Drivers of 1:5 scale model cars need a steering servo that can turn heavy front wheels on grass and gravel. Hobby robot builders want the same unit as a joint. Both need a self-contained digital position servo: it takes a pulse signal, turns one output to the commanded angle and holds it there. It runs outdoors, in rain, puddles and mud, in air up to 40 °C, from the vehicle's battery.

It drops into existing frames with an opening of 60.5 x 30 mm. There is free space beyond the opening on both sides. Four screws in rubber grommets hold it, in 6.1 mm holes on 68 x 18.2 mm. Existing horns have 17 teeth in a 90 degree V serration, 8.5 mm across the tips, and an M3 centre screw. The receiver takes a three-way plug at 2.54 mm pitch, positive in the middle, and lies up to 250 mm away.

| Item | Target or limit |
|---|---|
| Yearly volume | 20,000 |
| Class | 40 kg cm |
| Stall torque at 7.4 V | 3.73 N m |
| Rated torque, held without end | 1.1 N m (4.5 kg on a 25 mm horn) |
| Unloaded speed at 7.4 V | 333 degrees/s |
| Power while lifting the rated load | about 18 W |
| Supply | 4.8 to 7.4 V |
| Travel | 45 degrees each way for 1000 to 2000 µs |
| Free play at the horn | 1.5 degrees at most |
| Length over everything but the lead | 85 mm at most |
| Height over everything | 70 mm at most |
| Depth below the frame's mounting face | 45 mm at most |
| Mass | 190 g at most |
| Pull on the lead | 20 N |
| Water | works on after rain and splashing |
| Factory cost | 25 euros at most |

---

**Torque through a 30 mm opening**

I start from speed. 333 degrees/s is 55.5 rpm. A brushed ferrite motor at 12,000 rpm then wants a ratio near 216. A brushless motor would last longer, but it needs a three-phase bridge and rotor sensing, and the cost aim rules that out. The motor I choose is 24.4 mm across and 27 long and gives 5.3 mN m/A. With 0.9 A lost to its own friction, 6.4 A gives (6.4 - 0.9) x 5.3 = 29.15 mN m. I assume a gear efficiency of 0.63, which allows for poor lubrication.

Three meshes would need about 6:1 each. A last pinion of 12 teeth, module 0.6, would then drive a 72-tooth wheel 43 mm across, which needs a case far wider than the 30 mm opening. So there are four meshes: 11:58, 13:56, 12:34 and 12:40, or 214.5:1. The output wheel is 24.7 mm over its tips, inside a cover 25.8 mm wide at the rim. The 34-tooth wheel is also at its limit, because its rim passes the output shaft's collar with 0.19 mm to spare.

Laying the motor down would save 2.6 mm of height and cost a crown gear. I stand it upright and keep every gear a spur gear. The train folds back and forth between two fixed pins 13.8 mm apart, and the far pin stands directly above the motor. A hood on the deck covers the motor pinion and carries that pin. The second wheel is therefore a cup that turns around the hood: its teeth sit low, and its pinion runs on the pin above.

**Where the forces land**

At stall the last mesh carries 3.94 N m / 12 mm = 328 N, or 349 N along the line of pressure. A 25 mm horn adds 158 N sideways. I estimate the flank stress there at 1,560 MPa, still to be tested, so these gears are 16MnCr5, case-hardened. The motor pinion and first wheel carry far less and are 42CrMo4 bar, quenched and tempered, with no hardening after cutting. At 20,000 a year all are turned and hobbed. Each compound gear is a pinion pressed into a wheel, because a hob cannot run out against a larger wheel. The pinion's own teeth, turned down, enter a broached socket, so torque passes by form and not by friction.

The output runs on two ball bearings. The upper one, 9 x 14 x 3, sits in the cover. The lower one could go under the wheel, but that costs 3.5 mm of height. I put a 7 x 14 x 3.5 bearing inside the wheel instead, on a hollow post of the deck, and the potentiometer's shaft comes up through the post. With mesh and horn loads at their worst directions the post takes about 340 N. At its root, 1.75 mm below the bearing's middle, that is 340 x 1.75 / 29.7 mm³ = 20 MPa. Moist PA6-GF30 breaks at about 115 MPa when cool, but the sharp root, heat and repeated reversals take much of that, so the load tests must prove the post. Three ribs brace its foot.

The middle pin is 2.97 mm across. The last mesh alone bends it with 349 x 7.1 x 6.6 / 13.7 = 1,190 N mm, or 460 MPa, so it is hardened 100Cr6. Brass bushes spread its load into the nylon.

The output shaft is a separate piece in brass, pressed into the steel wheel by four flats. Brass broaches cleanly for the spline and does not rust where it leaves the case. At the neck, around the horn screw, torsion is 3,940 / 65 mm³ = 61 MPa. The price is a spline softer than a steel one, which a loose horn will wear.

**Heat and water in one case**

Holding the rated load takes at most 1.1 / (214.5 x 0.63) = 8.1 mN m, about 1.54 A, and motor and bridge together turn about 2.1 W into heat. An all-nylon case would put some 5.6 K/W into its wall alone: 2.25 mm over 1,340 mm² of contact, at 0.3 W/(m K). An all-aluminium case means milling three complicated pieces, against the cost aim. So only the layer around the motor is metal: a 6063 extrusion with the motor's cradle in its section, bored to 24.5 mm. The 0.05 mm air gap then costs about 1.4 K/W, or 3 K. Bottom cover, deck and gear cover are moulded in PA6-GF30, which gives the bearing seats, posts and mounting tabs without machining.

Stalled, the motor heats with 6.4² x 0.86 ohm = 35 W, far more than a closed case can shed. The controller cuts the limit to 2.5 A after 3 s, and to 1.6 A above 70 °C.

O-rings of 0.8 mm cord seal the three case joints, squeezed 25%. They pass inside the screws, whose holes thus lie outside the sealed space; a small ring under each head keeps mud out of them. Another ring runs on the output shaft. The lead leaves through a rubber grommet in a notch of the sleeve. A tie behind the grommet takes a pull before the solder does. Three thin wires link the potentiometer to the board by a plug, with a slack loop so that they can be connected while the board is outside.

**Keeping the axes in line**

The last mesh gives the largest share of the backlash at the horn: 0.06 mm at 12 mm is 0.29 degrees. The other meshes, the play in the bearings and errors between deck and cover add to it. Two hollow dowels around screws locate the cover with 0.05 mm of play. One sits in a round seat and the other in a slot, because the two mouldings may shrink differently. The pins' and bushes' seats are held to ±0.045 mm. That is demanding moulding, but cheaper than reaming every case.

**Putting it together**

Everything builds on the deck. Bush and far pin are pressed in, the first gear slides in from the side under the far pin's boss, and the middle pin drops through it. Potentiometer and motor go on from below, the motor's screws from above, and a peg lets the motor fit only one way round. The sleeve slides over the motor. Board, grommet and lead go in as one, and the board is soldered to the motor's tabs. The second gear, output and third gear drop in from above, then the cover goes on. The bottom cover follows, and four long screws clamp all four layers. For service the same screws come out and the cover lifts off the shaft, because the bearing's inner ring is a sliding fit.

**Check against the brief**

- **Stall torque:** 29.15 mN m x 214.5 x 0.63 = 3.94 N m, a margin of 5.6% that rests on the assumed efficiency; to be tested. Taken literally, 40 kg cm is 3.92 N m, and that sets the controller's limit: 6.2 A would give 3.80 N m and miss the class figure by about 3%, so I set it at 6.4 A. That is just enough if 0.63 holds, which a stall test must show. Fresh grease loses less and loads gears, pins and post beyond that, so they must be tested with it at the full 6.4 A.
- **Speed:** 12,000 / 214.5 = 55.9 rpm, or 336 degrees/s, before any drag of gears and shaft seal. That drag can use up the 1% in hand; to be tested. If it does, ratio or winding must change.
- **Power:** 2.44 A x 7.4 V = 18 W, with no margin and on the same assumed efficiency; to be tested.
- **Rated torque held in 40 °C air:** to be tested. Above 70 °C inside, the servo should still hold this load but can no longer lift it.
- **Supply:** met; it runs from 4.8 V, 1.5 V above its 3.3 V rail, but stall torque there drops to 3.35 N m at best, before losses in bridge and lead.
- **Travel:** met, 45 degrees each way. Hard stops lie at 95, inside the potentiometer's 110.
- **Free play:** estimated at about 1.1 degrees; to be tested.
- **Size:** met, 75.3 mm long (limit 85), 60.8 high (70) and 40.6 below the mounting face (45).
- **Frame opening:** met by the case, at most 59.7 x 29 mm. The grommet stands 2.2 mm proud and makes the length 61.7 mm there, so a straight drop-in is missed by 1.2 mm. The servo must go in tilted, lead end first. The grommet's top lies 9.7 mm up, so a 3 mm frame meets the case 12.7 mm up. From there to a sharp far lower edge it would measure √(59.4² + 12.7²) = 60.7 mm, 0.2 mm too much. That edge of the bottom cover is therefore bevelled, 1.6 mm high, which leaves √(59.4² + 11.1²) = 60.4 mm. That is less than 0.1 mm in hand, and the play of the dowels between sleeve and bottom cover can use it up. A 3 mm frame may thus still press on the rubber, and a thicker one has to squeeze it; both are to be tested. The buyer must still say how thick the frames are and whether tilting will do; if not, the grommet must be sunk into the sleeve.
- **Mounting holes, horn and plug:** met, with 68 x 18.2 mm, 17 teeth on 8.5 mm and 2.54 mm pitch; draft narrows the mounting holes from 6.1 to 6.0 mm at their lower end, which the rubber takes up.
- **Mass:** met at 164 g of 190; a sum by pieces may reach 171 g, still inside.
- **Lead:** reach met, with about 300 mm free for the 250. The 20 N pull is to be tested.
- **Water:** to be tested; I claim no rating.
- **Volume:** moulding, extrusion and hobbing suit 20,000 a year.
- **Cost:** not costed; quotes for every piece must be summed against the 25 euros before release. The brushed motor, potentiometer, moulded layers and gears running directly on pins serve it.

There is no brake, and without supply the output can be pushed round. The instructions must tell robot builders to prop a raised load first. With a shorted bridge the battery could set the lead alight, so the control board has a 7 A fuse where the red core comes in. It is made to carry 7 A for hours, so 3 s of stall at 6.4 A should leave it whole; in a hot case this is to be tested. At 14 A it opens within 5 s. Until then the cores, each with 0.33 mm² of copper, warm by at most (14 / 0.33)² x 0.0000175 x 5 / 0.00345 = 46 K. Between 7 and 14 A it can take far longer: a transistor stuck on lets the stalled motor draw 8.6 A, or 64 W, which the closed case cannot shed. A thermal cut-out in the motor's supply isn't in the model yet and must be added; how hot lead and case then become is to be tested. A short in the lead itself lies ahead of the fuse and still relies on the vehicle's own protection; where the vehicle has none, the lead can still catch fire. That stays open: the lead needs a fuse at its plug end, unless the buyer can vouch for every vehicle.

To the buyer: I won't release the model below for production before both fire risks are closed and the load tests, the fuse's tests and the trial in a thick frame are passed.

design.py (build123d, millimetres) builds the pieces and their assembly, and ends with product, the parts list, where each made piece names the folder of its shop programs. Its other words: bodies: what moves as one, the first standing still; joins: how the copies of a body hold; joints: a tree, each at 0 in the pose drawn; couples: gears, screws, belts and cables; cables: drawn only; order: each copy with the way it comes from, and how far; show: about six seconds of the product at work; in_place: wound, tied or threaded where it sits; yearly: how many are made in a year; spec: the ratings, loads, sizes and flows of such a product; drives: what moves each axis; tools: tool points with their payload; tolerances: datums, sizes and fits that matter, by piece. Part 1 of 2:

FILE: design.py
"""Giant-scale 40 kg cm digital servo, type S8218."""
import math
from collections import namedtuple

from build123d import *


# Case: bottom cover, sleeve, deck and gear cover
LENGTH, WIDTH, CORNER_R, EDGE_R = 59.5, 29, 0.6, 0.25
BASE_H, SLEEVE_H, DECK_H = 5.7, 27, 3.7
SLEEVE_Z = BASE_H
DECK_Z = SLEEVE_Z + SLEEVE_H
COVER_Z = DECK_Z + DECK_H
DRAFT, CORE_DRAFT, SHUT_OFF = 1, 0.6, 3  # the last is where a mould's halves shut on each other
WALL, FLOOR, INNER_R = 1.5, 1.6, 0.5
LEAD_IN = 0.3
SCREW_INSET = 3.15
SCREW_GRID = LENGTH - 2 * SCREW_INSET, WIDTH - 2 * SCREW_INSET, 2, 2
SCREW_D, SCREW_L, SCREW_THREAD_L, SCREW_PITCH = 2.5, 42, 10, 0.8
SCREW_HEAD_D, SCREW_HEAD_H = 4.5, 1.6
SCREW_HOLE, SCREW_PILOT = 2.7, 2.15
DOWEL_D, DOWEL_H, DOWEL_CHAMFER, DOWEL_SEAT_H = 4.3, 1.3, 0.2, 1.5  # hollow dowels round the screws locate each layer on the next
COVER_DOWEL_PLAY, SLEEVE_DOWEL_PLAY = 0.05, 0.2  # the cover is a close fit, which keeps the axles in line; the sleeve centres itself on the motor
ROUND_DOWEL, SLOT_DOWEL = [(end * SCREW_GRID[0] / 2, -SCREW_GRID[1] / 2) for end in (-1, 1)]  # the cover's two dowels: a round seat beside the far pin, a slot at the output end
DOWEL_SLOT = 0.3  # between the slot's centres; it takes up what deck and cover shrink differently
Outline = namedtuple("Outline", "end side corner radius")  # eight sides: how far inside the case's ends and sides, how far inside the screws' axes, and the corners' radius
COVER_ROOM, TRAY_ROOM, SLEEVE_ROOM = Outline(1.6, 1.6, 3.1, 1.5), Outline(2.45, 2.45, 4, 1.5), Outline(2.45, 1.7, 3.3, 1.5)
SEAL_LINE = Outline(1.25, 1.25, 2.75, 3)  # the case joints' O-rings pass inside the screws, with lands of 0.7 or more
CORD, GROOVE_W, GROOVE_DEPTH = 0.8, 1, 0.6  # squeezed 25%

# Gear train: four greased meshes, 214.5 : 1
Gear = namedtuple("Gear", "module teeth shift thinning")  # a mesh's backlash is the sum of its thinnings; the wheel takes most of it, so that the pinion keeps its tips
MOTOR_PINION, WHEEL_1 = Gear(0.4, 11, 0.4, 0.025), Gear(0.4, 58, -0.4, 0.055)
PINION_1, WHEEL_2 = Gear(0.4, 13, 0.5, 0.02), Gear(0.4, 56, -0.5, 0.06)
PINION_2, WHEEL_3 = Gear(0.6, 12, 0.4, 0.015), Gear(0.6, 34, -0.4, 0.055)
PINION_3, OUTPUT_WHEEL = Gear(0.6, 12, 0.4, 0.015), Gear(0.6, 40, -0.4, 0.045)
PRESSURE_ANGLE, TOOTH_CHAMFER = 20, 0.2
OUTPUT_X = 15.5
MIDDLE_X = OUTPUT_X - PINION_3.module * (PINION_3.teeth + OUTPUT_WHEEL.teeth) / 2
MOTOR_X = MIDDLE_X - PINION_1.module * (PINION_1.teeth + WHEEL_2.teeth) / 2  # the far pin stands above the motor
SEAT_TOL, BEARING_SEAT_TOL, OUTPUT_POSITION = 0.045, 0.055, 0.14  # the axles' moulded seats, plus or minus; the zone of the output's axis, from the middle pin's seat
MOTOR_PINION_Z, MOTOR_PINION_L = 35, 2.6
GEAR_1_Z, WHEEL_1_B, PINION_1_L, SPIGOT_1_D = 35.8, 1.2, 4, 5.4
GEAR_2_Z, WHEEL_2_B, PINION_2_L, SPIGOT_2_D = 37.6, 1.8, 6.5, 7.6
CUP_BORE, CUP_DEPTH, CUP_WEB, CUP_D, CUP_STEP_D, CUP_STEP_H = 9.6, 5.2, 2.8, 12.4, 15, 3  # the second wheel covers the deck's hood
GEAR_3_Z, WHEEL_3_B, PINION_3_L, SPIGOT_3_D, SPIGOT_3_L = 46.2, 2.8, 9.4, 7.6, 3.1
HUB_PROUD, END_PLAY = 0.1, 0.1  # each pin's stack of gears has three such plays
SPIGOT_PRESS, FLANK_PLAY, MOUTH_EASE = 0.02, 0.02, 0.1  # a wheel's socket is countersunk to just outside its teeth
BORE, BORE_CHAMFER, BORE_EASE = 3, 0.15, 0.015  # a pinion's bore is ground wider under its wheel, which closes it again when pressed on
PIN_D, MIDDLE_PIN_L, FAR_PIN_L = 2.97, 17.6, 12
BUSH_BORE, BUSH_D, BUSH_L, BUSH_PRESS, BUSH_BOSS_D, PIN_PRESS = 2.98, 5, 2.1, 0.05, 8, 0.03  # the bushes and the far pin's foot are knurled
DECK_BUSH_Z, COVER_BUSH_Z = GEAR_1_Z - END_PLAY - BUSH_L, 49.4
FAR_PIN_Z, HOOD_TOP_Z = DECK_BUSH_Z + MIDDLE_PIN_L - FAR_PIN_L, GEAR_2_Z + CUP_DEPTH - 2 * END_PLAY

# Output gear and its bearings; heights are from its underside
Bearing = namedtuple("Bearing", "bore d width ring")
UPPER_BEARING, LOWER_BEARING = Bearing(9, 14, 3, 0.65), Bearing(7, 14, 3.5, 0.9)  # sizes 679 and 687
RING_PLAY, RING_CHAMFER, CAGE_SUNK = 0.03, 0.15, 0.2
RING_PRESS, COVER_PRESS = 0.01, 0.06  # of the outer rings, in the steel gear and in the moulded cover
SHAFT_PLAY, OUTPUT_FLOAT = 0.01, 0.2  # the inner rings slide on, so the cover lifts off and never preloads them
OUTPUT_Z, OUTPUT_H, OUTPUT_B, OUTPUT_HUB_D, OUTPUT_HUB_R = 37.5, 8.1, 5.6, 17.2, 0.8
RELIEF_D, RELIEF_H = 10.4, 0.3  # clears the lower bearing's inner ring
STOP_D, STOP_L, STOP_RADIUS, STOP_DEPTH, STOP_ANGLE = 3, 6, 8.5, 3.2, 95  # hard stops, inside the potentiometer's 110 degrees each way
STOP_WALL, STOP_SLOT = 0.6, 0.36
TRAVEL = 45  # each way, for pulses of 1000 to 2000 microseconds
STALL_TORQUE = 3.94  # N m at 7.4 V

# Output shaft; heights are from its lower end
FOOT_Z = LOWER_BEARING.width + RELIEF_H
SHAFT_Z, FOOT_L = OUTPUT_Z + FOOT_Z, OUTPUT_H - FOOT_Z
FOOT_D, FOOT_FLATS, FOOT_PRESS = 8.6, (7, 6.5), 0.02  # four flats carry the torque; being unequal, they clock the shaft to the stop pin
SHAFT_D, SHAFT_L, SHAFT_TOP = UPPER_BEARING.bore - SHAFT_PLAY, 19.5, 13.6
SHOULDER_D, SHOULDER_H = 9.7, 8.1
NECK_D, NECK_L, NECK_R = 7, 0.95, 0.5
SPLINE_TEETH, SPLINE_D, SPLINE_ROOT_D, SPLINE_ANGLE = 17, 8.5, 7.1, 90  # V serration for a 17-tooth giant-scale servo horn
HORN_THREAD, HORN_THREAD_L, HORN_HOLE_L, HORN_SINK_D = 3, 7, 9, 4  # M3 horn screw
SOCKET_D, SOCKET_W, SOCKET_DEPTH, SOCKET_SINK_D = 3.6, 2.8, 4.2, 4.2  # takes the two flats of the potentiometer's shaft before the lower bearing meets its post
SOCKET_PILOT_D, SOCKET_PILOT_L, FLATS_PRESS = 2.75, 5.7, 0.02  # the flats push in by hand
SHAFT_CORD, SHAFT_GLAND_D, SHAFT_GLAND_H = 1, 10.6, 1.2  # squeezed 19%

# Gear cover; heights are from its rim
ROOF_H, NOSE_H, SLOPE_X, BEVEL = 14.8, 10, -14.7, 2.4
PAD_H, PAD_X0, PAD_X1, PAD_W, PAD_LEAN, PAD_SIDE_LEAN = 16.3, -25.3, -8.1, 24.6, 19, 3
PLATFORM_H, PLATFORM_X, PLATFORM_W, PLATFORM_D, PLATFORM_LEAN = 16.1, -5, 11.4, 22.4, 5
BOSS_STEPS = (20, 17.1), (17.2, 18)  # diameter, height
MARK_D, MARK_DEPTH = 4.4, 0.1  # round mark over the middle pin
SHAFT_HOLE = 9.3
TAB_SPAN, TAB_Z, TAB_T = 75.3, 4.2, 3.8
MOUNT_GRID, MOUNT_D, MOUNT_SLOT = (68, 18.2, 2, 2), 6.1, 3.4  # giant-scale servo mounting, for rubber grommets
RIB_PITCH, RIB_W, RIB_H, RIB_END = 6.2, 1, 1, 33.5
POCKET_X, POCKET_SIZE, POCKET_DEPTH = 33.3, (4, 7.8), 2  # cored out under each tab, between its holes
PILOT_DEPTHS = 9, 12  # motor end, output end
STOP_POST_T, STOP_POST_Y, STOP_POST_Z, STOP_SEAT = 4.4, 7.2, 9.7, 1  # stop posts, each with a round seat for the pin
LABEL_L, LABEL_W, LABEL_T, LABEL_R, LABEL_X = 13.8, 21.6, 0.1, 0.6, -16.6

# Deck; heights are from its underside
HOOD_D, HOOD_H, HOOD_ROOM_H, HOOD_BOSS_D = 9, 6.6, 5.4, 6
GEAR_1_ROOM, GEAR_1_LIFT, GEAR_1_SLIDE = 12, 0.7, 7  # the first gear slides in from the side, over the rim and under the hood's boss
PEDESTAL_D, POST_BORE, DECK_RIB_T, DECK_RIB_R = 8.8, 4, 4, 1.5
POST_TOP = OUTPUT_Z + LOWER_BEARING.width - HUB_PROUD - DECK_Z
POT_PILOT, POT_BOSS_D, POT_SEAT_D, POT_DROP, PILOT_PLAY = 1.8, 4.6, 8.2, 1.5, 0.1
KEY_X, KEY_D, KEY_H, KEY_PLAY = -6.5, 2, 1.2, 0.2  # a peg in the motor's third face hole lets it fit one way round only

# Sleeve
FIN_COUNT, FIN_PITCH, FIN_GAP, FIN_DEPTH, FIN_R = 7, 2.5, 1.5, 0.7, 0.3
SLEEVE_END, CHANNEL_D = SLEEVE_ROOM.end, 3.5
CRADLE_D, CRADLE_T, CRADLE_GAP, CRADLE_ROOT_R, CRADLE_CHAMFER = 24.5, 1.2, 20, 0.9, 0.4  # bored to a slip fit on the motor, whose heat it takes
NOTCH_W, NOTCH_H = 7, 3

# Bottom cover
RECESS, RECESS_H, DIMPLE_D, DIMPLE_DEPTH = 5.5, 1.8, 2.6, 0.4
HEAD_SEAT_Z, HEAD_BORE = 2.5, 4.6
TILT_BEVEL = 0.8  # under the end away from the lead, up to the screws' recesses; it lets the servo tilt into a 3 mm frame
SCREW_CORD, GLAND_D, GLAND_H = 0.6, 3.45, 0.75  # O-rings round the screws' shanks, squeezed 21%
STEP_L, BOARD_GAP = 6.2, 0.3  # the gap is under the board's motor end, which hangs on the motor's tabs

# Motor, potentiometer and board
MOTOR_D, MOTOR_L, MOTOR_CAP_L, MOTOR_BOSS_D, MOTOR_BOSS_H = 24.4, 27, 2, 6.4, 1.5
MOTOR_SHAFT_D, MOTOR_SHAFT_L, MOTOR_PRESS = 2.3, 4.9, 0.015
VOLTS, STALL_AMPS, LIMIT_AMPS = 7.4, 8.6, 6.4
MOTOR_SCREW_PITCH, MOTOR_SCREW_D, MOTOR_SCREW_L, MOTOR_SCREW_HOLE = 17, 2, 4, 2.2
TERMINAL_PITCH, TERMINAL_W, TERMINAL_T, TERMINAL_L, TERMINAL_HOLE = 16, 1.6, 0.4, 3, 1.8
POT_D, POT_H, POT_EAR_T, POT_EAR_W, POT_BUSH_D, POT_BUSH_H, POT_SHAFT_D = 12, 5.5, 1.2, 5, 5, 2.5, 3.5
POT_SCREW_PITCH, POT_SCREW_D, POT_SCREW_L = 17, 2.2, 6.5
POT_LUG_X, POT_LUG_PITCH, POT_LUG_L = -4, 2.5, 2
POT_Z, POT_POINT_L, POT_POINT_W = DECK_Z - POT_DROP, 1, 1.6  # the flats end in a wedge, which turns the shaft into line with its socket
BOARD_EDGE, BOARD_T, BOARD_Z, BOARD_HOLE = Outline(3.55, 3.1, 4.4, 1.5), 1.2, 3.5, 7
LEAD_PAD_X, LEAD_PAD_PITCH, LEAD_PAD_HOLE = 14.4, 2.6, 1.2
HEADER_AT, HEADER_SIZE, HEADER_PITCH, HEADER_HOLE = (18, -8.2), (6, 3.5, 4.5), 1.5, 0.7  # JST ZH, three ways
HEADER_WALL, HEADER_FLOOR, HEADER_PIN, HEADER_TAIL, PLUG_PROUD = 0.45, 1.4, 3, 2.7, 1.2
FUSE_AT, FUSE_SIZE = (9.5, 0), (6.1, 2.5, 2.1)  # beside the red core's hole
SLACK_AT, SLACK_R = (18.5, 5.5), 4.5  # loop in the sensor wires, so that they are plugged with the board outside

# Lead
CORE_D, CORE_PITCH, SENSOR_WIRE_D = 1.6, 1.65, 0.8
GROMMET_W, GROMMET_H, GROMMET_R, FLANGE_T, NOSE_L, GROMMET_SQUEEZE = 8.8, 5, 0.4, 1.6, 0.6, 0.15
INNER_FLANGE_T, PASSAGE_D, PASSAGE_WEB, FLARE_H = 2, 1.4, 0.5, 2  # the passage grips and seals the cores, and is flared for threading them
ANCHOR_W, ANCHOR_T, ANCHOR_HEAD = 1.8, 0.8, (3.6, 3.6, 3)  # a tie round the cores bears on the grommet and keeps a pull off the solder
ANCHOR_X = LENGTH / 2 - SLEEVE_END - INNER_FLANGE_T - ANCHOR_HEAD[0] / 2
LEAD_Z = SLEEVE_Z + NOTCH_H / 2
JR_L, JR_W, JR_T, JR_PITCH, JR_CAVITY, JR_PIN = 14, 7.9, 2.6, 2.54, 1.8, 0.9  # JR servo socket, for 0.64 square pins
JR_WINDOW_X, JR_WINDOW_L, JR_LATCH_L, JR_LATCH_W = 3.5, 2, 3, 1.2
JR_GRIP_L, JR_GRIP_W = 3, 8.3
JR_AT, JR_BACK, JR_FACE = (42, 4, 11.5), (-0.4, 0.9, -0.05), (0.83, 0.39, 0.4)
TIE_AT, TIE_AXIS, TIE_D, TIE_WIRE = (32.5, 27.5, 10.5), (-0.7, 0.7, 0), 9.3, 1.2
LEAD_TWIST, LEAD_TWIST_L, LEAD_BEND_R, LEAD_RISE = 270, 52, 5, 65
HANK = [  # the middle core's way from the grommet to the socket, four times through the tie
    (38, -1, 7.5), (46, 0.5, 7.5), (49, 6.5, 8.5), (45.5, 14, 10.5), (41.5, 20, 12), (35.5, 28, 10.5),
    (27, 35, 9.5), (12, 41.5, 7.5), (-2, 43, 8.5), (-6, 33, 10), (7.5, 27.5, 11.5), (24.5, 33.5, 10), (34, 27, 9),
    (39.5, 21, 9), (45, 14, 6.5), (41.5, 7.5, 3.5), (35, 7.5, 3.5), (31.5, 11.5, 6), (32, 23.5, 10.5),
    (23.5, 29.5, 9.5), (11, 28, 4), (-2.5, 37.5, 3), (1.5, 44, 3), (17, 39.5, 3), (24, 32.5, 5), (33, 25.5, 10.5),
]

LOW = Align.CENTER, Align.CENTER, Align.MIN
HIGH = Align.CENTER, Align.CENTER, Align.MAX


def slope(degrees):
    return math.tan(math.radians(degrees))


def polar(radius, radians):
    return radius * math.cos(radians), radius * math.sin(radians)


def level(z):
    return Plane.XY.offset(z)


def half_section(points):
    """The (r, z) outline of a round piece, to be revolved about Z."""
    with BuildSketch(Plane.XZ) as section:
        with BuildLine():
            Polyline(*points, close=True)
        make_face()
    return section.sketch


# ---------------------------------------------------------------- gears

def tip_r(gear):
    return gear.module * (gear.teeth / 2 + 1 + gear.shift)


def root_r(gear):
    return gear.module * (gear.teeth / 2 - 1.25 + gear.shift)


def base_r(gear):
    return gear.module * gear.teeth / 2 * math.cos(math.radians(PRESSURE_ANGLE))


def half_tooth(gear, r):
    """Half the angle that an involute tooth spans at radius r."""
    thickness = gear.module * (math.pi / 2 + 2 * gear.shift * slope(PRESSURE_ANGLE)) - gear.thinning
    roll = math.acos(min(base_r(gear) / r, 1))
    return thickness / (gear.module * gear.teeth) + slope(PRESSURE_ANGLE) - math.radians(PRESSURE_ANGLE) - math.tan(roll) + roll


def tooth_gaps(gear):
    """All gaps of a gear that has a tooth on +X."""
    middle, root, start, end = math.pi / gear.teeth, root_r(gear), max(root_r(gear), base_r(gear)), tip_r(gear) + gear.module / 10
    radii = [start + (end - start) * (k / 5) ** 1.5 for k in range(6)]
    with BuildSketch(mode=Mode.PRIVATE) as gap:
        with BuildLine():
            flanks = [[polar(r, middle + side * (middle - half_tooth(gear, r))) for r in radii] for side in (-1, 1)]
            feet = [polar(root, middle + side * (middle - half_tooth(gear, start))) for side in (-1, 1)]
            for foot, flank in zip(feet, flanks):
                Spline(*flank)
                if start > root:
                    Line(foot, flank[0])
            ThreePointArc(feet[0], polar(root, middle), feet[1])
            Polyline(flanks[0][-1], polar(end + gear.module / 4, middle), flanks[1][-1])
        make_face()
    with BuildSketch() as gaps:
        with PolarLocations(0, gear.teeth):
            add(gap.sketch)
    return gaps.sketch


def socket_outline(pinion, spigot_d):
    """The broached hole that takes a pinion's shortened teeth, tight on their tips."""
    inner, outer = root_r(pinion) + 2 * FLANK_PLAY, (spigot_d - SPIGOT_PRESS) / 2
    radii = inner, (inner + outer) / 2, outer
    flank = [(r, half_tooth(pinion, r) + FLANK_PLAY / r) for r in radii]
    tooth = [(r, -a) for r, a in flank] + [(outer, 0)] + flank[::-1]
    return [polar(r, a + 2 * math.pi * k / pinion.teeth) for k in range(pinion.teeth) for r, a in tooth]


def mouth_r(spigot_d):
    return spigot_d / 2 + MOUTH_EASE


def pinion_outline(gear, length, spigot_d=None, spigot_l=0):
    """The outside of the turned blank; a spigot lies at z = 0."""
    r, c = tip_r(gear), TOOTH_CHAMFER
    foot = [(spigot_d / 2 - LEAD_IN, 0), (spigot_d / 2, LEAD_IN), (spigot_d / 2, spigot_l)] if spigot_d else []
    return [*foot, (r - c, spigot_l), (r, spigot_l + c), (r, length - c), (r - c, length)]


def pinion_bore(length, bore, spigot_l):
    """From the far end back to z = 0."""
    b, c, eased = bore / 2, BORE_CHAMFER, (bore + BORE_EASE) / 2
    foot = [(b, spigot_l + LEAD_IN), (eased, spigot_l), (eased, c)] if spigot_l else [(b, c)]
    return [(b + c, length), (b, length - c), *foot, (b + c, 0)]


def rim_profile(gear, width, z=0):
    r, c = tip_r(gear), TOOTH_CHAMFER
    return [(r - c, z), (r, z + c), (r, z + width - c), (r - c, z + width)]


MOTOR_PINION_SIZES = MOTOR_PINION, MOTOR_PINION_L, MOTOR_SHAFT_D - MOTOR_PRESS
PINION_1_SIZES = PINION_1, PINION_1_L, BORE, SPIGOT_1_D, WHEEL_1_B
PINION_2_SIZES = PINION_2, PINION_2_L, BORE, SPIGOT_2_D, CUP_WEB
PINION_3_SIZES = PINION_3, PINION_3_L, BORE, SPIGOT_3_D, SPIGOT_3_L
CUP_H = CUP_DEPTH + CUP_WEB
WHEEL_1_PROFILE = [(0, 0), *rim_profile(WHEEL_1, WHEEL_1_B)[:2], (tip_r(WHEEL_1), WHEEL_1_B), (0, WHEEL_1_B)]
WHEEL_2_PROFILE = [(0, CUP_DEPTH), (CUP_BORE / 2, CUP_DEPTH), (CUP_BORE / 2, LEAD_IN), (CUP_BORE / 2 + LEAD_IN, 0), *rim_profile(WHEEL_2, WHEEL_2_B),
                   (CUP_STEP_D / 2, WHEEL_2_B), (CUP_STEP_D / 2, CUP_STEP_H), (CUP_D / 2, CUP_STEP_H), (CUP_D / 2, CUP_H - LEAD_IN), (CUP_D / 2 - LEAD_IN, CUP_H), (0, CUP_H)]
WHEEL_3_PROFILE = [(0, 0), *rim_profile(WHEEL_3, WHEEL_3_B), (0, WHEEL_3_B)]
SEAT_R, TEETH_Z = (LOWER_BEARING.d - RING_PRESS) / 2, OUTPUT_H - OUTPUT_B
OUTPUT_SEAT = [(RELIEF_D / 2, FOOT_Z), (RELIEF_D / 2, LOWER_BEARING.width), (SEAT_R, LOWER_BEARING.width), (SEAT_R, LEAD_IN), (SEAT_R + LEAD_IN, 0)]
OUTPUT_RIM = [(OUTPUT_HUB_D / 2 - LEAD_IN, 0), (OUTPUT_HUB_D / 2, LEAD_IN), (OUTPUT_HUB_D / 2, TEETH_Z), *rim_profile(OUTPUT_WHEEL, OUTPUT_B, TEETH_Z)]
SPLINE_Z, SPLINE_CHAMFER = SHAFT_TOP + NECK_L, (SPLINE_D - NECK_D) / 2
SHAFT_JOURNAL = [(SHOULDER_D / 2, SHOULDER_H), (SHAFT_D / 2, SHOULDER_H), (SHAFT_D / 2, SHAFT_TOP - LEAD_IN), (SHAFT_D / 2 - LEAD_IN, SHAFT_TOP)]
SHAFT_SPLINE = [(NECK_D / 2, SPLINE_Z), (SPLINE_D / 2, SPLINE_Z + SPLINE_CHAMFER), (SPLINE_D / 2, SHAFT_L - SPLINE_CHAMFER), (NECK_D / 2, SHAFT_L)]
BUSH_PROFILE = [(BUSH_BORE / 2, BORE_CHAMFER), (BUSH_BORE / 2 + BORE_CHAMFER, 0), (BUSH_D / 2 - LEAD_IN / 2, 0), (BUSH_D / 2, LEAD_IN), (BUSH_D / 2, BUSH_L),
                (BUSH_BORE / 2 + LEAD_IN, BUSH_L), (BUSH_BORE / 2, BUSH_L - LEAD_IN)]


def pinion(gear, length, bore, spigot_d=None, spigot_l=0):
    with BuildPart() as part:
        revolve(half_section(pinion_outline(gear, length, spigot_d, spigot_l) + pinion_bore(length, bore, spigot_l)), Axis.Z)
        extrude(tooth_gaps(gear), length, dir=(0, 0, 1), mode=Mode.SUBTRACT)
    return part.part


def wheel(gear, profile, mate, spigot_d, mouth):
    """Mouth is the face by which the pinion goes in."""
    height, r = max(z for _, z in profile), mouth_r(spigot_d)
    with BuildPart() as part:
        revolve(half_section(profile), Axis.Z)
        with Locations(mouth):
            Cone(0, r, r, align=HIGH, mode=Mode.SUBTRACT)
        extrude(tooth_gaps(gear), height, dir=(0, 0, 1), mode=Mode.SUBTRACT)
        with BuildSketch():
            Polygon(*socket_outline(mate, spigot_d), align=None)
        extrude(amount=height, mode=Mode.SUBTRACT)
    return part.part


def make_motor_pinion():
    return pinion(*MOTOR_PINION_SIZES)


def make_first_pinion():
    return pinion(*PINION_1_SIZES)


def make_second_pinion():
    return pinion(*PINION_2_SIZES)


def make_third_pinion():
    return pinion(*PINION_3_SIZES)


def make_first_wheel():
    return wheel(WHEEL_1, WHEEL_1_PROFILE, PINION_1, SPIGOT_1_D, level(WHEEL_1_B))


def make_second_wheel():
    return wheel(WHEEL_2, WHEEL_2_PROFILE, PINION_2, SPIGOT_2_D, level(CUP_H))


def make_third_wheel():
    return wheel(WHEEL_3, WHEEL_3_PROFILE, PINION_3, SPIGOT_3_D, -Plane.XY)


def foot_outline(z, over):
    """The output shaft's foot, that much over the size of its socket."""
    with BuildSketch(level(z)) as foot:
        Circle((FOOT_D + over) / 2)
        Rectangle(*(flats + over for flats in FOOT_FLATS), mode=Mode.INTERSECT)
    return foot.sketch


def make_output_gear():
    with BuildPart() as gear:
        revolve(half_section([(0, FOOT_Z), *OUTPUT_SEAT, *OUTPUT_RIM, (0, OUTPUT_H)]), Axis.Z)
        fillet(gear.edges().filter_by(GeomType.CIRCLE).filter_by_position(Axis.Z, TEETH_Z - 0.01, TEETH_Z + 0.01).sort_by(SortBy.RADIUS)[0], OUTPUT_HUB_R)
        extrude(foot_outline(FOOT_Z, 0), FOOT_L, mode=Mode.SUBTRACT)
        chamfer(gear.faces().sort_by(Axis.Z)[-1].inner_wires()[0].edges(), LEAD_IN)
        extrude(tooth_gaps(OUTPUT_WHEEL), OUTPUT_H, dir=(0, 0, 1), mode=Mode.SUBTRACT)
        with Locations((STOP_RADIUS, 0, OUTPUT_H)):
            CounterSinkHole(STOP_D / 2, STOP_D / 2 + LEAD_IN, STOP_DEPTH, 90)
    return gear.part


def make_output_shaft():
    with BuildPart() as shaft:
        extrude(foot_outline(0, FOOT_PRESS), FOOT_L)
        chamfer(shaft.edges().group_by(Axis.Z)[0], LEAD_IN)
        revolve(half_section([(0, FOOT_L), (SHOULDER_D / 2, FOOT_L), *SHAFT_JOURNAL, (NECK_D / 2, SHAFT_TOP), *SHAFT_SPLINE, (0, SHAFT_L)]), Axis.Z)
        fillet(shaft.edges().filter_by(GeomType.CIRCLE).filter_by_position(Axis.Z, SHAFT_TOP - 0.01, SHAFT_TOP + 0.01).sort_by(SortBy.RADIUS)[0], NECK_R)
        with BuildSketch(level(SPLINE_Z)):
            with PolarLocations(SPLINE_ROOT_D / 2, SPLINE_TEETH):
                half_width = SPLINE_CHAMFER * slope(SPLINE_ANGLE / 2)
                Polygon((0, 0), (SPLINE_CHAMFER, -half_width), (SPLINE_CHAMFER, half_width), align=None)
        extrude(amount=SHAFT_L - SPLINE_Z, mode=Mode.SUBTRACT)
        with Locations((0, 0, SHAFT_L)):
            CounterSinkHole(HORN_THREAD / 2, HORN_SINK_D / 2, HORN_THREAD_L, 90)
            Cylinder((HORN_THREAD - 0.5) / 2, HORN_HOLE_L, align=HIGH, mode=Mode.SUBTRACT)
        with Locations(-Plane.XY):
            CounterSinkHole(SOCKET_PILOT_D / 2, SOCKET_SINK_D / 2, SOCKET_PILOT_L, 90)
        with BuildSketch():
            Circle(SOCKET_D / 2)
            Rectangle(2 * SOCKET_D, SOCKET_W, mode=Mode.INTERSECT)
        extrude(amount=SOCKET_DEPTH, mode=Mode.SUBTRACT)
    return shaft.part


def dowel(d, length):
    with BuildPart() as pin:
        Cylinder(d / 2, length, align=LOW)
        chamfer(pin.edges().filter_by(GeomType.CIRCLE), LEAD_IN)
    return pin.part


def make_middle_pin():
    return dowel(PIN_D, MIDDLE_PIN_L)


def make_far_pin():
    return dowel(PIN_D, FAR_PIN_L)


def make_pin_bush():
    with BuildPart() as bush:
        revolve(half_section(BUSH_PROFILE), Axis.Z)
    return bush.part


# ---------------------------------------------------------------- case

def octagon(outline, z=0):
    with BuildSketch(level(z)) as plan:
        Rectangle(LENGTH - 2 * outline.end, WIDTH - 2 * outline.side)
        chamfer(plan.vertices(), 2 * SCREW_INSET + outline.corner * math.sqrt(2) - outline.end - outline.side)
        fillet(plan.vertices(), outline.radius)
    return plan.sketch


def tray_room(rim_z, depth):
    """The inside of the deck or the bottom cover, from its rim down."""
    with BuildPart(mode=Mode.PRIVATE) as room:
        extrude(octagon(TRAY_ROOM, rim_z), -depth, taper=DRAFT)
        fillet(room.edges().group_by(Axis.Z)[0], INNER_R)
    return room.part


def seal_groove(z):
    with BuildSketch(level(z)) as groove:
        offset(octagon(SEAL_LINE), GROOVE_W / 2, mode=Mode.ADD)
        offset(octagon(SEAL_LINE), -GROOVE_W / 2, mode=Mode.SUBTRACT)
    return groove.sketch


def case_dowels(face, *places):
    """Dowels that stand out of that plane, at those places or on all four screws' axes."""
    with BuildPart(mode=Mode.PRIVATE) as dowels:
        with Locations(face), Locations(*places) if places else GridLocations(*SCREW_GRID):
            Cylinder(DOWEL_D / 2, DOWEL_H, align=LOW)
        chamfer(dowels.edges().group_by(Axis(face.origin, face.z_dir))[-1], DOWEL_CHAMFER)
    return dowels.part


def pad_outline(z, inset):
    drop = PAD_H - z
    x0, x1 = PAD_X0 - drop * slope(PAD_LEAN) + inset, PAD_X1 + drop * slope(PAD_SIDE_LEAN) - inset
    with BuildSketch(level(z)) as outline:
        with Locations(((x0 + x1) / 2, 0)):
            RectangleRounded(x1 - x0, PAD_W + 2 * (drop * slope(PAD_SIDE_LEAN) - inset), CORNER_R)
    return outline.sketch


def gear_room():
    """The gear cover's inside."""
    with BuildPart(mode=Mode.PRIVATE) as room:
        extrude(roof_profile(WALL), WIDTH, both=True)
        loft([pad_outline(NOSE_H - WALL, WALL), pad_outline(PAD_H - WALL, WALL)])
        extrude(octagon(COVER_ROOM), PAD_H, taper=CORE_DRAFT, mode=Mode.INTERSECT)
    return room.part


def roof_profile(inset):
    end, turn = LENGTH / 2, inset / 2
    with BuildSketch(Plane.XZ) as side:
        Polygon((-end, 0), (end, 0), (end, ROOF_H - BEVEL - inset - turn), (end - BEVEL - turn, ROOF_H - inset), (SLOPE_X, ROOF_H - inset), (-end, NOSE_H - inset), align=None)
    return side.sketch


def make_gear_cover():
    ceiling, bush_z, bearing_z = ROOF_H - WALL, COVER_BUSH_Z - COVER_Z, SHAFT_Z + SHOULDER_H - COVER_Z
    with BuildPart() as cover:
        # skirt: the sides lean in toward the roof, but the ends, which lie under the tabs, lean in toward the rim
        with BuildSketch():
            RectangleRounded(LENGTH, WIDTH, CORNER_R)
        extrude(amount=TAB_Z, taper=-DRAFT)
        with BuildSketch():
            Rectangle(TAB_SPAN, WIDTH)
        extrude(amount=TAB_Z, taper=DRAFT, mode=Mode.INTERSECT)
        # mounting tabs
        with BuildSketch(level(TAB_Z)):
            RectangleRounded(TAB_SPAN, WIDTH - 2 * TAB_Z * slope(DRAFT), CORNER_R)
        extrude(amount=TAB_T, taper=DRAFT)
        # roof, with blended edges
        with BuildPart() as roof:
            with BuildSketch():
                RectangleRounded(LENGTH, WIDTH, CORNER_R)
            extrude(amount=ROOF_H, taper=DRAFT)
            extrude(roof_profile(0), WIDTH, both=True, mode=Mode.INTERSECT)
            fillet(roof.edges().filter_by(lambda edge: edge.bounding_box().min.Z > TAB_Z), EDGE_R)
            split(bisect_by=level(TAB_Z + TAB_T))
        # the tabs' holes, pockets and ribs
        with BuildSketch(level(TAB_Z + TAB_T)):
            with GridLocations(*MOUNT_GRID):
                Circle(MOUNT_D / 2)
            with GridLocations(TAB_SPAN, *MOUNT_GRID[1:]):
                Rectangle(TAB_SPAN - MOUNT_GRID[0], MOUNT_SLOT)
        extrude(amount=-TAB_T, taper=DRAFT, mode=Mode.SUBTRACT)
        with BuildSketch(level(TAB_Z)):
            with GridLocations(2 * POCKET_X, 0, 2, 1):
                RectangleRounded(*POCKET_SIZE, INNER_R)
        extrude(amount=POCKET_DEPTH, taper=DRAFT, mode=Mode.SUBTRACT)
        with BuildPart() as ribs:
            with BuildSketch(level(TAB_Z + TAB_T)):
                with GridLocations(0, RIB_PITCH, 1, 2):
                    SlotOverall(2 * RIB_END, RIB_W)
            extrude(amount=RIB_H, taper=PLATFORM_LEAN)
            fillet(ribs.edges().group_by(Axis.Z)[-1], EDGE_R)
        # label pad
        loft([pad_outline(NOSE_H, 0), pad_outline(PAD_H, 0)])
        fillet(cover.edges().group_by(Axis.Z)[-1], EDGE_R)
        # platform over the middle pin, run tangent into the output boss
        with BuildSketch(level(ROOF_H)) as platform:
            corner = Vector(PLATFORM_X - OUTPUT_X, PLATFORM_W / 2)
            x, y = polar(PLATFORM_D / 2, math.atan2(corner.Y, corner.X) - math.acos(PLATFORM_D / 2 / corner.length))
            with BuildLine():
                Polyline((OUTPUT_X + x, y), (PLATFORM_X, PLATFORM_W / 2), (PLATFORM_X, -PLATFORM_W / 2), (OUTPUT_X + x, -y))
                ThreePointArc((OUTPUT_X + x, -y), (OUTPUT_X + PLATFORM_D / 2, 0), (OUTPUT_X + x, y))
            make_face()
            fillet(platform.vertices().group_by(Axis.X)[0], CORNER_R)
        extrude(amount=PLATFORM_H - ROOF_H, taper=PLATFORM_LEAN)
        fillet(cover.faces(Select.LAST).sort_by(Axis.Z)[-1].edges(), EDGE_R)
        foot = PLATFORM_H
        for d, top in BOSS_STEPS:
            with BuildSketch(level(foot)):
                with Locations((OUTPUT_X, 0)):
                    Circle(d / 2)
            extrude(amount=top - foot, taper=PLATFORM_LEAN)
            fillet(cover.edges().group_by(Axis.Z)[-1], EDGE_R)
            foot = top
        with Locations((MIDDLE_X, 0, PLATFORM_H)):
            Cylinder(MARK_D / 2, MARK_DEPTH, align=HIGH, mode=Mode.SUBTRACT)
        # gear room, pin bosses and stop posts
        add(gear_room(), mode=Mode.SUBTRACT)
        with BuildSketch(level(PAD_H - WALL)):
            with Locations(((MOTOR_X + MIDDLE_X) / 2, 0)):
                SlotCenterToCenter(MIDDLE_X - MOTOR_X, BUSH_BOSS_D)
        extrude(amount=bush_z + HUB_PROUD - PAD_H + WALL, taper=DRAFT)
        with Locations((OUTPUT_X, 0, ceiling)):
            Cylinder(UPPER_BEARING.d / 2 + WALL, ceiling - bearing_z, align=HIGH)
        with BuildSketch(level(ceiling)):
            (x, y), reach = polar(STOP_RADIUS, math.radians(STOP_ANGLE)), WIDTH / 2 - WALL / 2
            with Locations((OUTPUT_X + x - STOP_D / 2 + STOP_SEAT - STOP_POST_T / 2, 0)), GridLocations(0, STOP_POST_Y + reach, 1, 2):
                Rectangle(STOP_POST_T, reach - STOP_POST_Y)
            with Locations((OUTPUT_X + x, 0)), GridLocations(0, 2 * y, 1, 2):
                Circle(STOP_D / 2, mode=Mode.SUBTRACT)
        extrude(amount=STOP_POST_Z - ceiling, taper=CORE_DRAFT)
        # seats of bushes, bearing, shaft seal and dowels, and pilot holes of the case screws
        with Locations((MOTOR_X, 0, bush_z), (MIDDLE_X, 0, bush_z)):
            Cylinder((BUSH_D - BUSH_PRESS) / 2, BUSH_L, align=LOW, mode=Mode.SUBTRACT)
            Cone(BUSH_D / 2 + LEAD_IN, BUSH_D / 2 - LEAD_IN, 2 * LEAD_IN, align=LOW, mode=Mode.SUBTRACT)
        seat, shoulder = (UPPER_BEARING.d - COVER_PRESS) / 2, bearing_z + UPPER_BEARING.width + OUTPUT_FLOAT
        bore = [(0, bearing_z), (seat + LEAD_IN, bearing_z), (seat, bearing_z + LEAD_IN), (seat, shoulder), (SHAFT_GLAND_D / 2 + LEAD_IN, shoulder), (SHAFT_GLAND_D / 2, shoulder + LEAD_IN / 2),
                (SHAFT_GLAND_D / 2, shoulder + SHAFT_GLAND_H), (SHAFT_HOLE / 2, shoulder + SHAFT_GLAND_H), (SHAFT_HOLE / 2, foot), (0, foot)]
        revolve(Pos(OUTPUT_X, 0) * half_section(bore), Axis((OUTPUT_X, 0, 0), (0, 0, 1)), mode=Mode.SUBTRACT)
        socket = (DOWEL_D + COVER_DOWEL_PLAY) / 2
        with BuildSketch():
            with Locations(ROUND_DOWEL):
                Circle(socket)
            with Locations(SLOT_DOWEL):
                SlotCenterToCenter(DOWEL_SLOT, 2 * socket)
        extrude(amount=DOWEL_SEAT_H, mode=Mode.SUBTRACT)
        with Locations(ROUND_DOWEL, SLOT_DOWEL):
            Cone(socket + DOWEL_CHAMFER, socket - DOWEL_CHAMFER, 2 * DOWEL_CHAMFER, align=LOW, mode=Mode.SUBTRACT)
        for end, depth in zip((-1, 1), PILOT_DEPTHS):
            with Locations((end * SCREW_GRID[0] / 2, 0)), GridLocations(0, SCREW_GRID[1], 1, 2):
                Cone(SCREW_PILOT / 2, SCREW_PILOT / 2 - depth * slope(CORE_DRAFT), depth, align=LOW, mode=Mode.SUBTRACT)
                Cylinder(SCREW_HOLE / 2, DOWEL_SEAT_H, align=LOW, mode=Mode.SUBTRACT)
                with Locations((0, 0, DOWEL_SEAT_H)):
                    Cone(SCREW_HOLE / 2, SCREW_PILOT / 4, SCREW_PITCH, align=LOW, mode=Mode.SUBTRACT)
    return cover.part


def hood_room():
    """It centres the motor's boss in the floor and holds its pinion above, where it leans in for the shut-off of the hood's window."""
    r, height = (MOTOR_BOSS_D + PILOT_PLAY) / 2, HOOD_ROOM_H - FLOOR
    mouth = r + FLOOR * slope(CORE_DRAFT)
    with BuildPart(mode=Mode.PRIVATE) as room:
        with Locations((MOTOR_X, 0)):
            Cone(mouth, r, FLOOR, align=LOW)
            Cone(mouth + LEAD_IN, mouth - LEAD_IN, 2 * LEAD_IN, align=LOW)
        with Locations((MOTOR_X, 0, FLOOR)):
            Cone(r, r - height * slope(SHUT_OFF), height, align=LOW)
    return room.part


def make_deck():
    bush_z, hood_top, pedestal_top = DECK_BUSH_Z - DECK_Z, HOOD_TOP_Z - DECK_Z, OUTPUT_Z - DECK_Z
    with BuildPart() as deck:
        with BuildSketch():
            RectangleRounded(LENGTH, WIDTH, CORNER_R)
        extrude(amount=DECK_H, taper=CORE_DRAFT)
        add(tray_room(DECK_H, DECK_H - FLOOR), mode=Mode.SUBTRACT)
        add([case_dowels(level(DECK_H), ROUND_DOWEL, SLOT_DOWEL), case_dowels(-Plane.XY)])
        # hood over the motor pinion and pedestal of the lower bearing, cut back to let the first wheel pass
        for x, d, top in (MOTOR_X, HOOD_D, HOOD_H), (OUTPUT_X, PEDESTAL_D, pedestal_top):
            with BuildSketch(level(FLOOR)):
                with Locations((x, 0)):
                    Circle(d / 2)
                with Locations((MIDDLE_X, 0)):
                    Rectangle(2 * GEAR_1_ROOM, WIDTH, mode=Mode.SUBTRACT)
            extrude(amount=top - FLOOR, taper=CORE_DRAFT)
        add(hood_room(), mode=Mode.SUBTRACT)
        # boss of the far pin and post of the lower bearing, both whole all round
        with BuildSketch(level(HOOD_ROOM_H)):
            with Locations((MOTOR_X, 0)):
                Circle(HOOD_BOSS_D / 2)
        extrude(amount=hood_top - HOOD_ROOM_H, taper=CORE_DRAFT)
        with Locations((OUTPUT_X, 0, pedestal_top)):
            Cylinder((LOWER_BEARING.bore - SHAFT_PLAY) / 2, POST_TOP - pedestal_top, align=LOW)
        chamfer(deck.edges(Select.LAST).sort_by(Axis.Z)[-1], LEAD_IN)
        # ribs from the pedestal through the potentiometer's screw bosses to the rim
        with BuildSketch(level(FLOOR)):
            with Locations((OUTPUT_X, 0)):
                Rectangle(DECK_RIB_T, WIDTH - 2 * SEAL_LINE.side)
                Rectangle(LENGTH / 2 - OUTPUT_X - SEAL_LINE.end, DECK_RIB_T, align=(Align.MIN, Align.CENTER))
                with GridLocations(0, POT_SCREW_PITCH, 1, 2):
                    Circle(POT_BOSS_D / 2)
        extrude(amount=DECK_H - FLOOR, taper=DRAFT)
        roots = deck.edges(Select.NEW).filter_by_position(Axis.Z, FLOOR, DECK_H, inclusive=(False, False))
        fillet(roots.filter_by(lambda edge: math.hypot(edge.center().X - OUTPUT_X, edge.center().Y) < PEDESTAL_D / 2), DECK_RIB_R)
        extrude(seal_groove(DECK_H), -GROOVE_DEPTH, mode=Mode.SUBTRACT)
        extrude(seal_groove(0), GROOVE_DEPTH, mode=Mode.SUBTRACT)
        # underneath: the potentiometer's seats and the motor's peg
        with BuildSketch():
            with Locations((OUTPUT_X, 0)):
                Circle(POT_SEAT_D / 2)
                with GridLocations(0, POT_SCREW_PITCH, 1, 2):
                    Circle(POT_BOSS_D / 2)
        extrude(amount=-POT_DROP, taper=DRAFT)
        with Locations((MOTOR_X + KEY_X, 0)):
            Cylinder(KEY_D / 2, KEY_H, align=HIGH)
        chamfer(deck.edges(Select.LAST).sort_by(Axis.Z)[0], LEAD_IN)
        # boss of the middle pin, and the holes
        with BuildSketch(level(FLOOR)):
            with Locations((MIDDLE_X, 0)):
                Circle(BUSH_BOSS_D / 2)
        extrude(amount=bush_z + BUSH_L - HUB_PROUD - FLOOR, taper=DRAFT)
        with Locations((MIDDLE_X, 0, bush_z + BUSH_L)):
            Cylinder((BUSH_D - BUSH_PRESS) / 2, BUSH_L, align=HIGH, mode=Mode.SUBTRACT)
            Cone(BUSH_D / 2 - LEAD_IN, BUSH_D / 2 + LEAD_IN, 2 * LEAD_IN, align=HIGH, mode=Mode.SUBTRACT)
        with Locations((MOTOR_X, 0, hood_top)):
            CounterSinkHole((PIN_D - PIN_PRESS) / 2, PIN_D / 2 + BORE_CHAMFER, hood_top + DECK_Z - FAR_PIN_Z, 90)
        with Locations((MOTOR_X, 0)), GridLocations(0, MOTOR_SCREW_PITCH, 1, 2):
            Hole(MOTOR_SCREW_HOLE / 2)
        with Locations((OUTPUT_X, 0, -POT_DROP)):
            spigot, top = (POT_BUSH_D + PILOT_PLAY) / 2, POT_DROP + POST_TOP
            Cylinder(spigot, POT_BUSH_H + HUB_PROUD, align=LOW, mode=Mode.SUBTRACT)
            Cone(spigot + LEAD_IN, spigot, LEAD_IN, align=LOW, mode=Mode.SUBTRACT)
            Cone(POST_BORE / 2 + top * slope(CORE_DRAFT), POST_BORE / 2, top, align=LOW, mode=Mode.SUBTRACT)
            with GridLocations(0, POT_SCREW_PITCH, 1, 2):
                Hole(POT_PILOT / 2)
        with GridLocations(*SCREW_GRID):
            Hole(SCREW_HOLE / 2)
    return deck.part

def sleeve_section(cradle_d):
    with BuildSketch(mode=Mode.PRIVATE) as room:
        add(octagon(SLEEVE_ROOM))
        with Locations((MOTOR_X, 0)):
            Circle(CRADLE_D / 2 + CRADLE_T, mode=Mode.SUBTRACT)
            Rectangle(LENGTH, WIDTH, align=(Align.MAX, Align.CENTER), mode=Mode.SUBTRACT)
        fillet(room.vertices().group_by(Axis.X)[0], CRADLE_ROOT_R)
        with BuildSketch():
            add(octagon(SLEEVE_ROOM))
            with Locations((MOTOR_X, 0)):
                Rectangle(LENGTH, CRADLE_GAP, align=(Align.MAX, Align.CENTER), mode=Mode.INTERSECT)
        with Locations((MOTOR_X, 0)):
            Circle(cradle_d / 2)
        with GridLocations(*SCREW_GRID):
            Circle(CHANNEL_D / 2)
    with BuildSketch() as section:
        RectangleRounded(LENGTH, WIDTH, CORNER_R)
        with GridLocations(LENGTH, FIN_PITCH, 2, FIN_COUNT):
            RectangleRounded(2 * FIN_DEPTH, FIN_GAP, FIN_R, mode=Mode.SUBTRACT)
        fillet([v for v in section.vertices() if abs(v.X) > LENGTH / 2 - 0.01 and abs(v.Y) < FIN_COUNT * FIN_PITCH / 2], FIN_R)
        add(room.sketch, mode=Mode.SUBTRACT)
    return section.sketch


def make_sleeve():
    with BuildPart() as sleeve:
        extrude(sleeve_section(CRADLE_D), SLEEVE_H)
        with Locations((MOTOR_X, 0, SLEEVE_H)):
            Cone(CRADLE_D / 2 - CRADLE_CHAMFER, CRADLE_D / 2 + CRADLE_CHAMFER, 2 * CRADLE_CHAMFER, align=HIGH, mode=Mode.SUBTRACT)
        with Locations(-Plane.XY, level(SLEEVE_H)), GridLocations(*SCREW_GRID):
            Cylinder((DOWEL_D + SLEEVE_DOWEL_PLAY) / 2, DOWEL_SEAT_H, align=HIGH, mode=Mode.SUBTRACT)
        with Locations(((LENGTH - SLEEVE_END) / 2, 0)):
            Box(2 * SLEEVE_END, NOTCH_W, NOTCH_H, align=LOW, mode=Mode.SUBTRACT)
    return sleeve.part


def make_bottom_cover():
    with BuildPart() as cover:
        with BuildSketch(level(BASE_H)):
            RectangleRounded(LENGTH, WIDTH, CORNER_R)
        extrude(amount=-BASE_H, taper=DRAFT)
        add(tray_room(BASE_H, BASE_H - WALL), mode=Mode.SUBTRACT)
        # corner steps; the board rests on those at the lead's end
        for end, top in (-1, BOARD_Z - BOARD_GAP), (1, BOARD_Z):
            with BuildSketch(level(WALL)):
                with Locations((end * ((LENGTH - STEP_L) / 2 - WALL), 0)), GridLocations(0, WIDTH - STEP_L - 2 * WALL, 1, 2):
                    RectangleRounded(STEP_L, STEP_L, CORNER_R)
            extrude(amount=top - WALL, taper=DRAFT)
        add(case_dowels(level(BASE_H)))
        extrude(seal_groove(BASE_H), -GROOVE_DEPTH, mode=Mode.SUBTRACT)
        # corner recesses for the screw heads
        with BuildSketch():
            with GridLocations(LENGTH, WIDTH, 2, 2):
                RectangleRounded(2 * RECESS, 2 * RECESS, CORNER_R)
        extrude(amount=RECESS_H, taper=DRAFT, mode=Mode.SUBTRACT)
        # bevel between the recesses, at the end that enters a frame last
        with BuildSketch(Plane.XZ):
            Polygon((-LENGTH / 2, 0), (TILT_BEVEL - LENGTH / 2, 0), (-LENGTH / 2, RECESS_H), align=None)
        extrude(amount=WIDTH, both=True, mode=Mode.SUBTRACT)
        with GridLocations(*SCREW_GRID):
            Hole(SCREW_HOLE / 2)
            Cylinder(HEAD_BORE / 2, HEAD_SEAT_Z, align=LOW, mode=Mode.SUBTRACT)
            Cylinder(GLAND_D / 2, HEAD_SEAT_Z + GLAND_H, align=LOW, mode=Mode.SUBTRACT)
        # dimple that keeps the gate's scar below the face
        with BuildSketch():
            Circle(DIMPLE_D / 2)
        extrude(amount=DIMPLE_DEPTH, mode=Mode.SUBTRACT)
    return cover.part


def lead_passage():
    """The grommet's hole; X runs along the lead."""
    with BuildPart(mode=Mode.PRIVATE) as passage:
        with BuildSketch(Plane.YZ.offset(FLANGE_T + NOSE_L)):
            with GridLocations(CORE_PITCH, 0, 3, 1):
                Circle(PASSAGE_D / 2)
            Rectangle(2 * CORE_PITCH, PASSAGE_WEB)
        extrude(amount=-NOSE_L - FLANGE_T - SLEEVE_END - INNER_FLANGE_T)
        with BuildSketch(Plane.YZ.offset(FLANGE_T + NOSE_L)):
            SlotCenterToCenter(2 * CORE_PITCH, FLARE_H)
        extrude(amount=-FLARE_H / 2 + PASSAGE_WEB / 4, taper=45)
    return passage.part


def make_grommet():
    """X runs along the lead, from the sleeve's outer face."""
    with BuildPart() as grommet:
        for x, thickness in (0, FLANGE_T), (-SLEEVE_END, -INNER_FLANGE_T):
            with BuildSketch(Plane.YZ.offset(x)):
                RectangleRounded(GROMMET_W, GROMMET_H, GROMMET_R)
            extrude(amount=thickness)
        with BuildSketch(Plane.YZ):
            Rectangle(NOTCH_W + 2 * GROMMET_SQUEEZE, NOTCH_H + 2 * GROMMET_SQUEEZE)
        extrude(amount=-SLEEVE_END)
        with BuildSketch(Plane.YZ.offset(FLANGE_T)):
            RectangleRounded(GROMMET_W - 1, GROMMET_H - 1, CORE_D)
        extrude(amount=NOSE_L, taper=30)
        add(lead_passage(), mode=Mode.SUBTRACT)
    return grommet.part


def make_label():
    with BuildPart() as label:
        with BuildSketch():
            RectangleRounded(LABEL_L, LABEL_W, LABEL_R)
        extrude(amount=LABEL_T)
    return label.part


def board_outline():
    with BuildSketch() as outline:
        add(octagon(BOARD_EDGE))
        with Locations((MOTOR_X, 0)):
            Circle(BOARD_HOLE / 2, mode=Mode.SUBTRACT)
    return outline.sketch


def make_control_board():
    with BuildPart() as board:
        extrude(board_outline(), BOARD_T)
        with Locations((MOTOR_X, 0)), GridLocations(0, TERMINAL_PITCH, 1, 2):
            Hole(TERMINAL_HOLE / 2)
        with Locations((LEAD_PAD_X, 0)), GridLocations(0, LEAD_PAD_PITCH, 1, 3):
            Hole(LEAD_PAD_HOLE / 2)
        with Locations(HEADER_AT), GridLocations(HEADER_PITCH, 0, 3, 1):
            Hole(HEADER_HOLE / 2)
    return board.part


# ---------------------------------------------------------------- bought parts

def make_motor():
    with BuildPart() as motor:
        Cylinder(MOTOR_D / 2, MOTOR_L - MOTOR_CAP_L, align=HIGH)
        fillet(motor.edges().sort_by(Axis.Z)[-1], 0.9)
        Cylinder(MOTOR_D / 2 - 0.5, MOTOR_L, align=HIGH)
        Cylinder(MOTOR_BOSS_D / 2, MOTOR_BOSS_H, align=LOW)
        Cylinder(MOTOR_BOSS_D / 2, MOTOR_L + MOTOR_BOSS_H, align=HIGH)
        with Locations((0, 0, -MOTOR_L)), GridLocations(0, TERMINAL_PITCH, 1, 2):
            Box(TERMINAL_W, TERMINAL_T, TERMINAL_L, align=HIGH)
            Box(2 * TERMINAL_W, 3 * TERMINAL_T, DECK_Z - MOTOR_L - BOARD_Z - BOARD_T, align=HIGH)  # shoulders on which the board stops
        with Locations((0, 0, MOTOR_BOSS_H)):
            Hole(MOTOR_SHAFT_D / 2 + 0.02, MOTOR_L)
        with GridLocations(0, MOTOR_SCREW_PITCH, 1, 2):
            Cylinder(MOTOR_SCREW_D / 2, MOTOR_SCREW_L, align=HIGH, mode=Mode.SUBTRACT)
        with Locations((KEY_X, 0)):  # the plus tab lies at +y when this hole lies at -x
            Cylinder((KEY_D + KEY_PLAY) / 2, KEY_H + KEY_PLAY, align=HIGH, mode=Mode.SUBTRACT)
    return motor.part


def make_motor_shaft():
    return dowel(MOTOR_SHAFT_D, MOTOR_L - MOTOR_BOSS_H - 0.1 + MOTOR_SHAFT_L)


def make_potentiometer():
    with BuildPart() as pot:
        Cylinder(POT_D / 2, POT_H, align=HIGH)
        with BuildSketch():
            SlotCenterToCenter(POT_SCREW_PITCH, POT_EAR_W, rotation=90)
            with GridLocations(0, POT_SCREW_PITCH, 1, 2):
                Circle(POT_SCREW_D / 2 + 0.1, mode=Mode.SUBTRACT)
        extrude(amount=-POT_EAR_T)
        Cylinder(POT_BUSH_D / 2, POT_BUSH_H, align=LOW)
        with Locations((POT_LUG_X, 0, -POT_H)), GridLocations(0, POT_LUG_PITCH, 1, 3):
            Box(0.3, 1.2, POT_LUG_L, align=HIGH)
        with Locations((0, 0, POT_BUSH_H)):
            Hole(POT_SHAFT_D / 2 + 0.02, POT_H)
    return pot.part


def make_potentiometer_shaft():
    flat_z, half = SHAFT_Z - POT_Z - LEAD_IN, (SOCKET_W + FLATS_PRESS) / 2
    top = flat_z + SOCKET_DEPTH + HUB_PROUD
    with BuildPart() as shaft:
        with Locations((0, 0, top)):
            Cylinder(POT_SHAFT_D / 2, top + POT_H - POT_BUSH_H - END_PLAY, align=HIGH)
        chamfer(shaft.edges().sort_by(Axis.Z)[-1], LEAD_IN)
        with BuildSketch(Plane.YZ):
            Polygon((half, flat_z), (POT_SHAFT_D, flat_z), (POT_SHAFT_D, top), (POT_POINT_W / 2, top), (half, top - POT_POINT_L), align=None)
            mirror(about=Plane.YZ)
        extrude(amount=POT_SHAFT_D, both=True, mode=Mode.SUBTRACT)
    return shaft.part


def make_inner_ring(size):
    with BuildPart() as ring:
        Cylinder(size.bore / 2 + size.ring, size.width, align=LOW)
        Hole(size.bore / 2)
        chamfer(ring.edges().filter_by(GeomType.CIRCLE).group_by(SortBy.RADIUS)[0], RING_CHAMFER)
    return ring.part


def make_outer_ring(size):
    """With its balls and cage as one ring"""
    r, race, inner, w = size.d / 2, size.d / 2 - size.ring, size.bore / 2 + size.ring + RING_PLAY, size.width
    with BuildPart() as ring:
        revolve(half_section([(inner, CAGE_SUNK), (race, CAGE_SUNK), (race, 0), (r, 0), (r, w), (race, w), (race, w - CAGE_SUNK), (inner, w - CAGE_SUNK)]), Axis.Z)
        chamfer(ring.edges().filter_by(GeomType.CIRCLE).group_by(SortBy.RADIUS)[-1], RING_CHAMFER)
    return ring.part


def make_stop_pin():
    """Its slot faces -Y, in the line of the load."""
    with BuildPart() as pin:
        add(dowel(STOP_D, STOP_L))
        Hole(STOP_D / 2 - STOP_WALL)
        Box(STOP_SLOT, STOP_D, STOP_L, align=(Align.CENTER, Align.MAX, Align.MIN), mode=Mode.SUBTRACT)
    return pin.part


def make_pan_screw(d, length, head_d, head_h, point):
    with BuildPart() as screw:
        Cylinder(head_d / 2, head_h, align=LOW)
        fillet(screw.edges().sort_by(Axis.Z)[-1], head_h * 0.55)
        Cylinder(d / 2, length, align=HIGH)
        chamfer(screw.edges().sort_by(Axis.Z)[0], point)
        with BuildSketch(level(head_h)):
            Rectangle(head_d * 0.55, d / 4)
            Rectangle(d / 4, head_d * 0.55)
        extrude(amount=-head_h * 0.65, taper=8, mode=Mode.SUBTRACT)
    return screw.part


def make_o_ring(bore, cord):
    with BuildPart() as ring:
        Torus((bore + cord) / 2, cord / 2)
    return ring.part


def make_case_seal():
    path = octagon(SEAL_LINE).face().outer_wire()
    with BuildPart() as seal:
        with BuildSketch(Plane(path @ 0, z_dir=path % 0)):
            Circle(CORD / 2)
        sweep(path=path)
    return seal.part


def header_room(z, play):
    """The plug's outline, with the rib that keys it."""
    length, width, _ = HEADER_SIZE
    with BuildSketch(level(z)) as room:
        Rectangle(length - 2 * (HEADER_WALL + play), width - 2 * (HEADER_WALL + play))
        Rectangle(HEADER_PITCH - 2 * play, width / 2, align=(Align.CENTER, Align.MIN))
    return room.sketch


def make_sensor_header():
    with BuildPart() as header:
        Box(*HEADER_SIZE, align=LOW)
        extrude(header_room(HEADER_FLOOR, 0), HEADER_SIZE[2], mode=Mode.SUBTRACT)
        with Locations((0, 0, -HEADER_TAIL)), GridLocations(HEADER_PITCH, 0, 3, 1):
            Cylinder(0.25, HEADER_TAIL + HEADER_PIN, align=LOW)
    return header.part


def make_sensor_plug():
    depth = HEADER_SIZE[2] - HEADER_FLOOR
    with BuildPart() as plug:
        extrude(header_room(0, 0), depth)
        with Locations((0, 0, depth)):
            Box(*HEADER_SIZE[:2], PLUG_PROUD, align=LOW)
        with GridLocations(HEADER_PITCH, 0, 3, 1):
            Cylinder(0.25, depth, align=LOW, mode=Mode.SUBTRACT)
            with Locations((0, 0, depth)):
                Box(1, 1, PLUG_PROUD, align=LOW, mode=Mode.SUBTRACT)
    return plug.part


def make_fuse():
    with BuildPart() as fuse:
        Box(*FUSE_SIZE, align=LOW)
    return fuse.part


def make_lead_socket():
    """X runs from the mouth to the lead; the latches face +Z."""
    back = Align.MIN, Align.CENTER, Align.CENTER
    with BuildPart() as housing:
        Box(JR_L, JR_W, JR_T, align=back)
        chamfer(housing.edges().filter_by(Axis.X).group_by(Axis.Z)[0], LEAD_IN)  # keys it in a receiver
        with Locations((JR_L - JR_GRIP_L, 0)):
            Box(JR_GRIP_L, JR_GRIP_W, JR_T, align=back)
        with GridLocations(0, JR_PITCH, 1, 3):
            Box(JR_L, JR_PIN, JR_PIN, align=back, mode=Mode.SUBTRACT)
            with Locations((JR_PIN, 0)):
                Box(JR_L, JR_CAVITY, JR_CAVITY, align=back, mode=Mode.SUBTRACT)
        with BuildSketch(level(JR_T / 2)):
            with Locations((JR_WINDOW_X, 0)):
                Rectangle(JR_WINDOW_L + JR_LATCH_L, 2 * JR_PITCH + JR_CAVITY, align=back[:2])
                with Locations((JR_WINDOW_L, 0)), GridLocations(0, JR_PITCH, 1, 3):
                    Rectangle(JR_LATCH_L, JR_LATCH_W, align=back[:2], mode=Mode.SUBTRACT)
        extrude(amount=(JR_CAVITY - JR_T) / 2, mode=Mode.SUBTRACT)
    return housing.part


def make_socket_contact():
    back = Align.MIN, Align.CENTER, Align.CENTER
    with BuildPart() as contact:
        Box(JR_L - 3 * JR_PIN, JR_CAVITY, JR_CAVITY, align=back)
        Box(JR_L / 2, 0.64, 0.64, align=back, mode=Mode.SUBTRACT)
    return contact.part
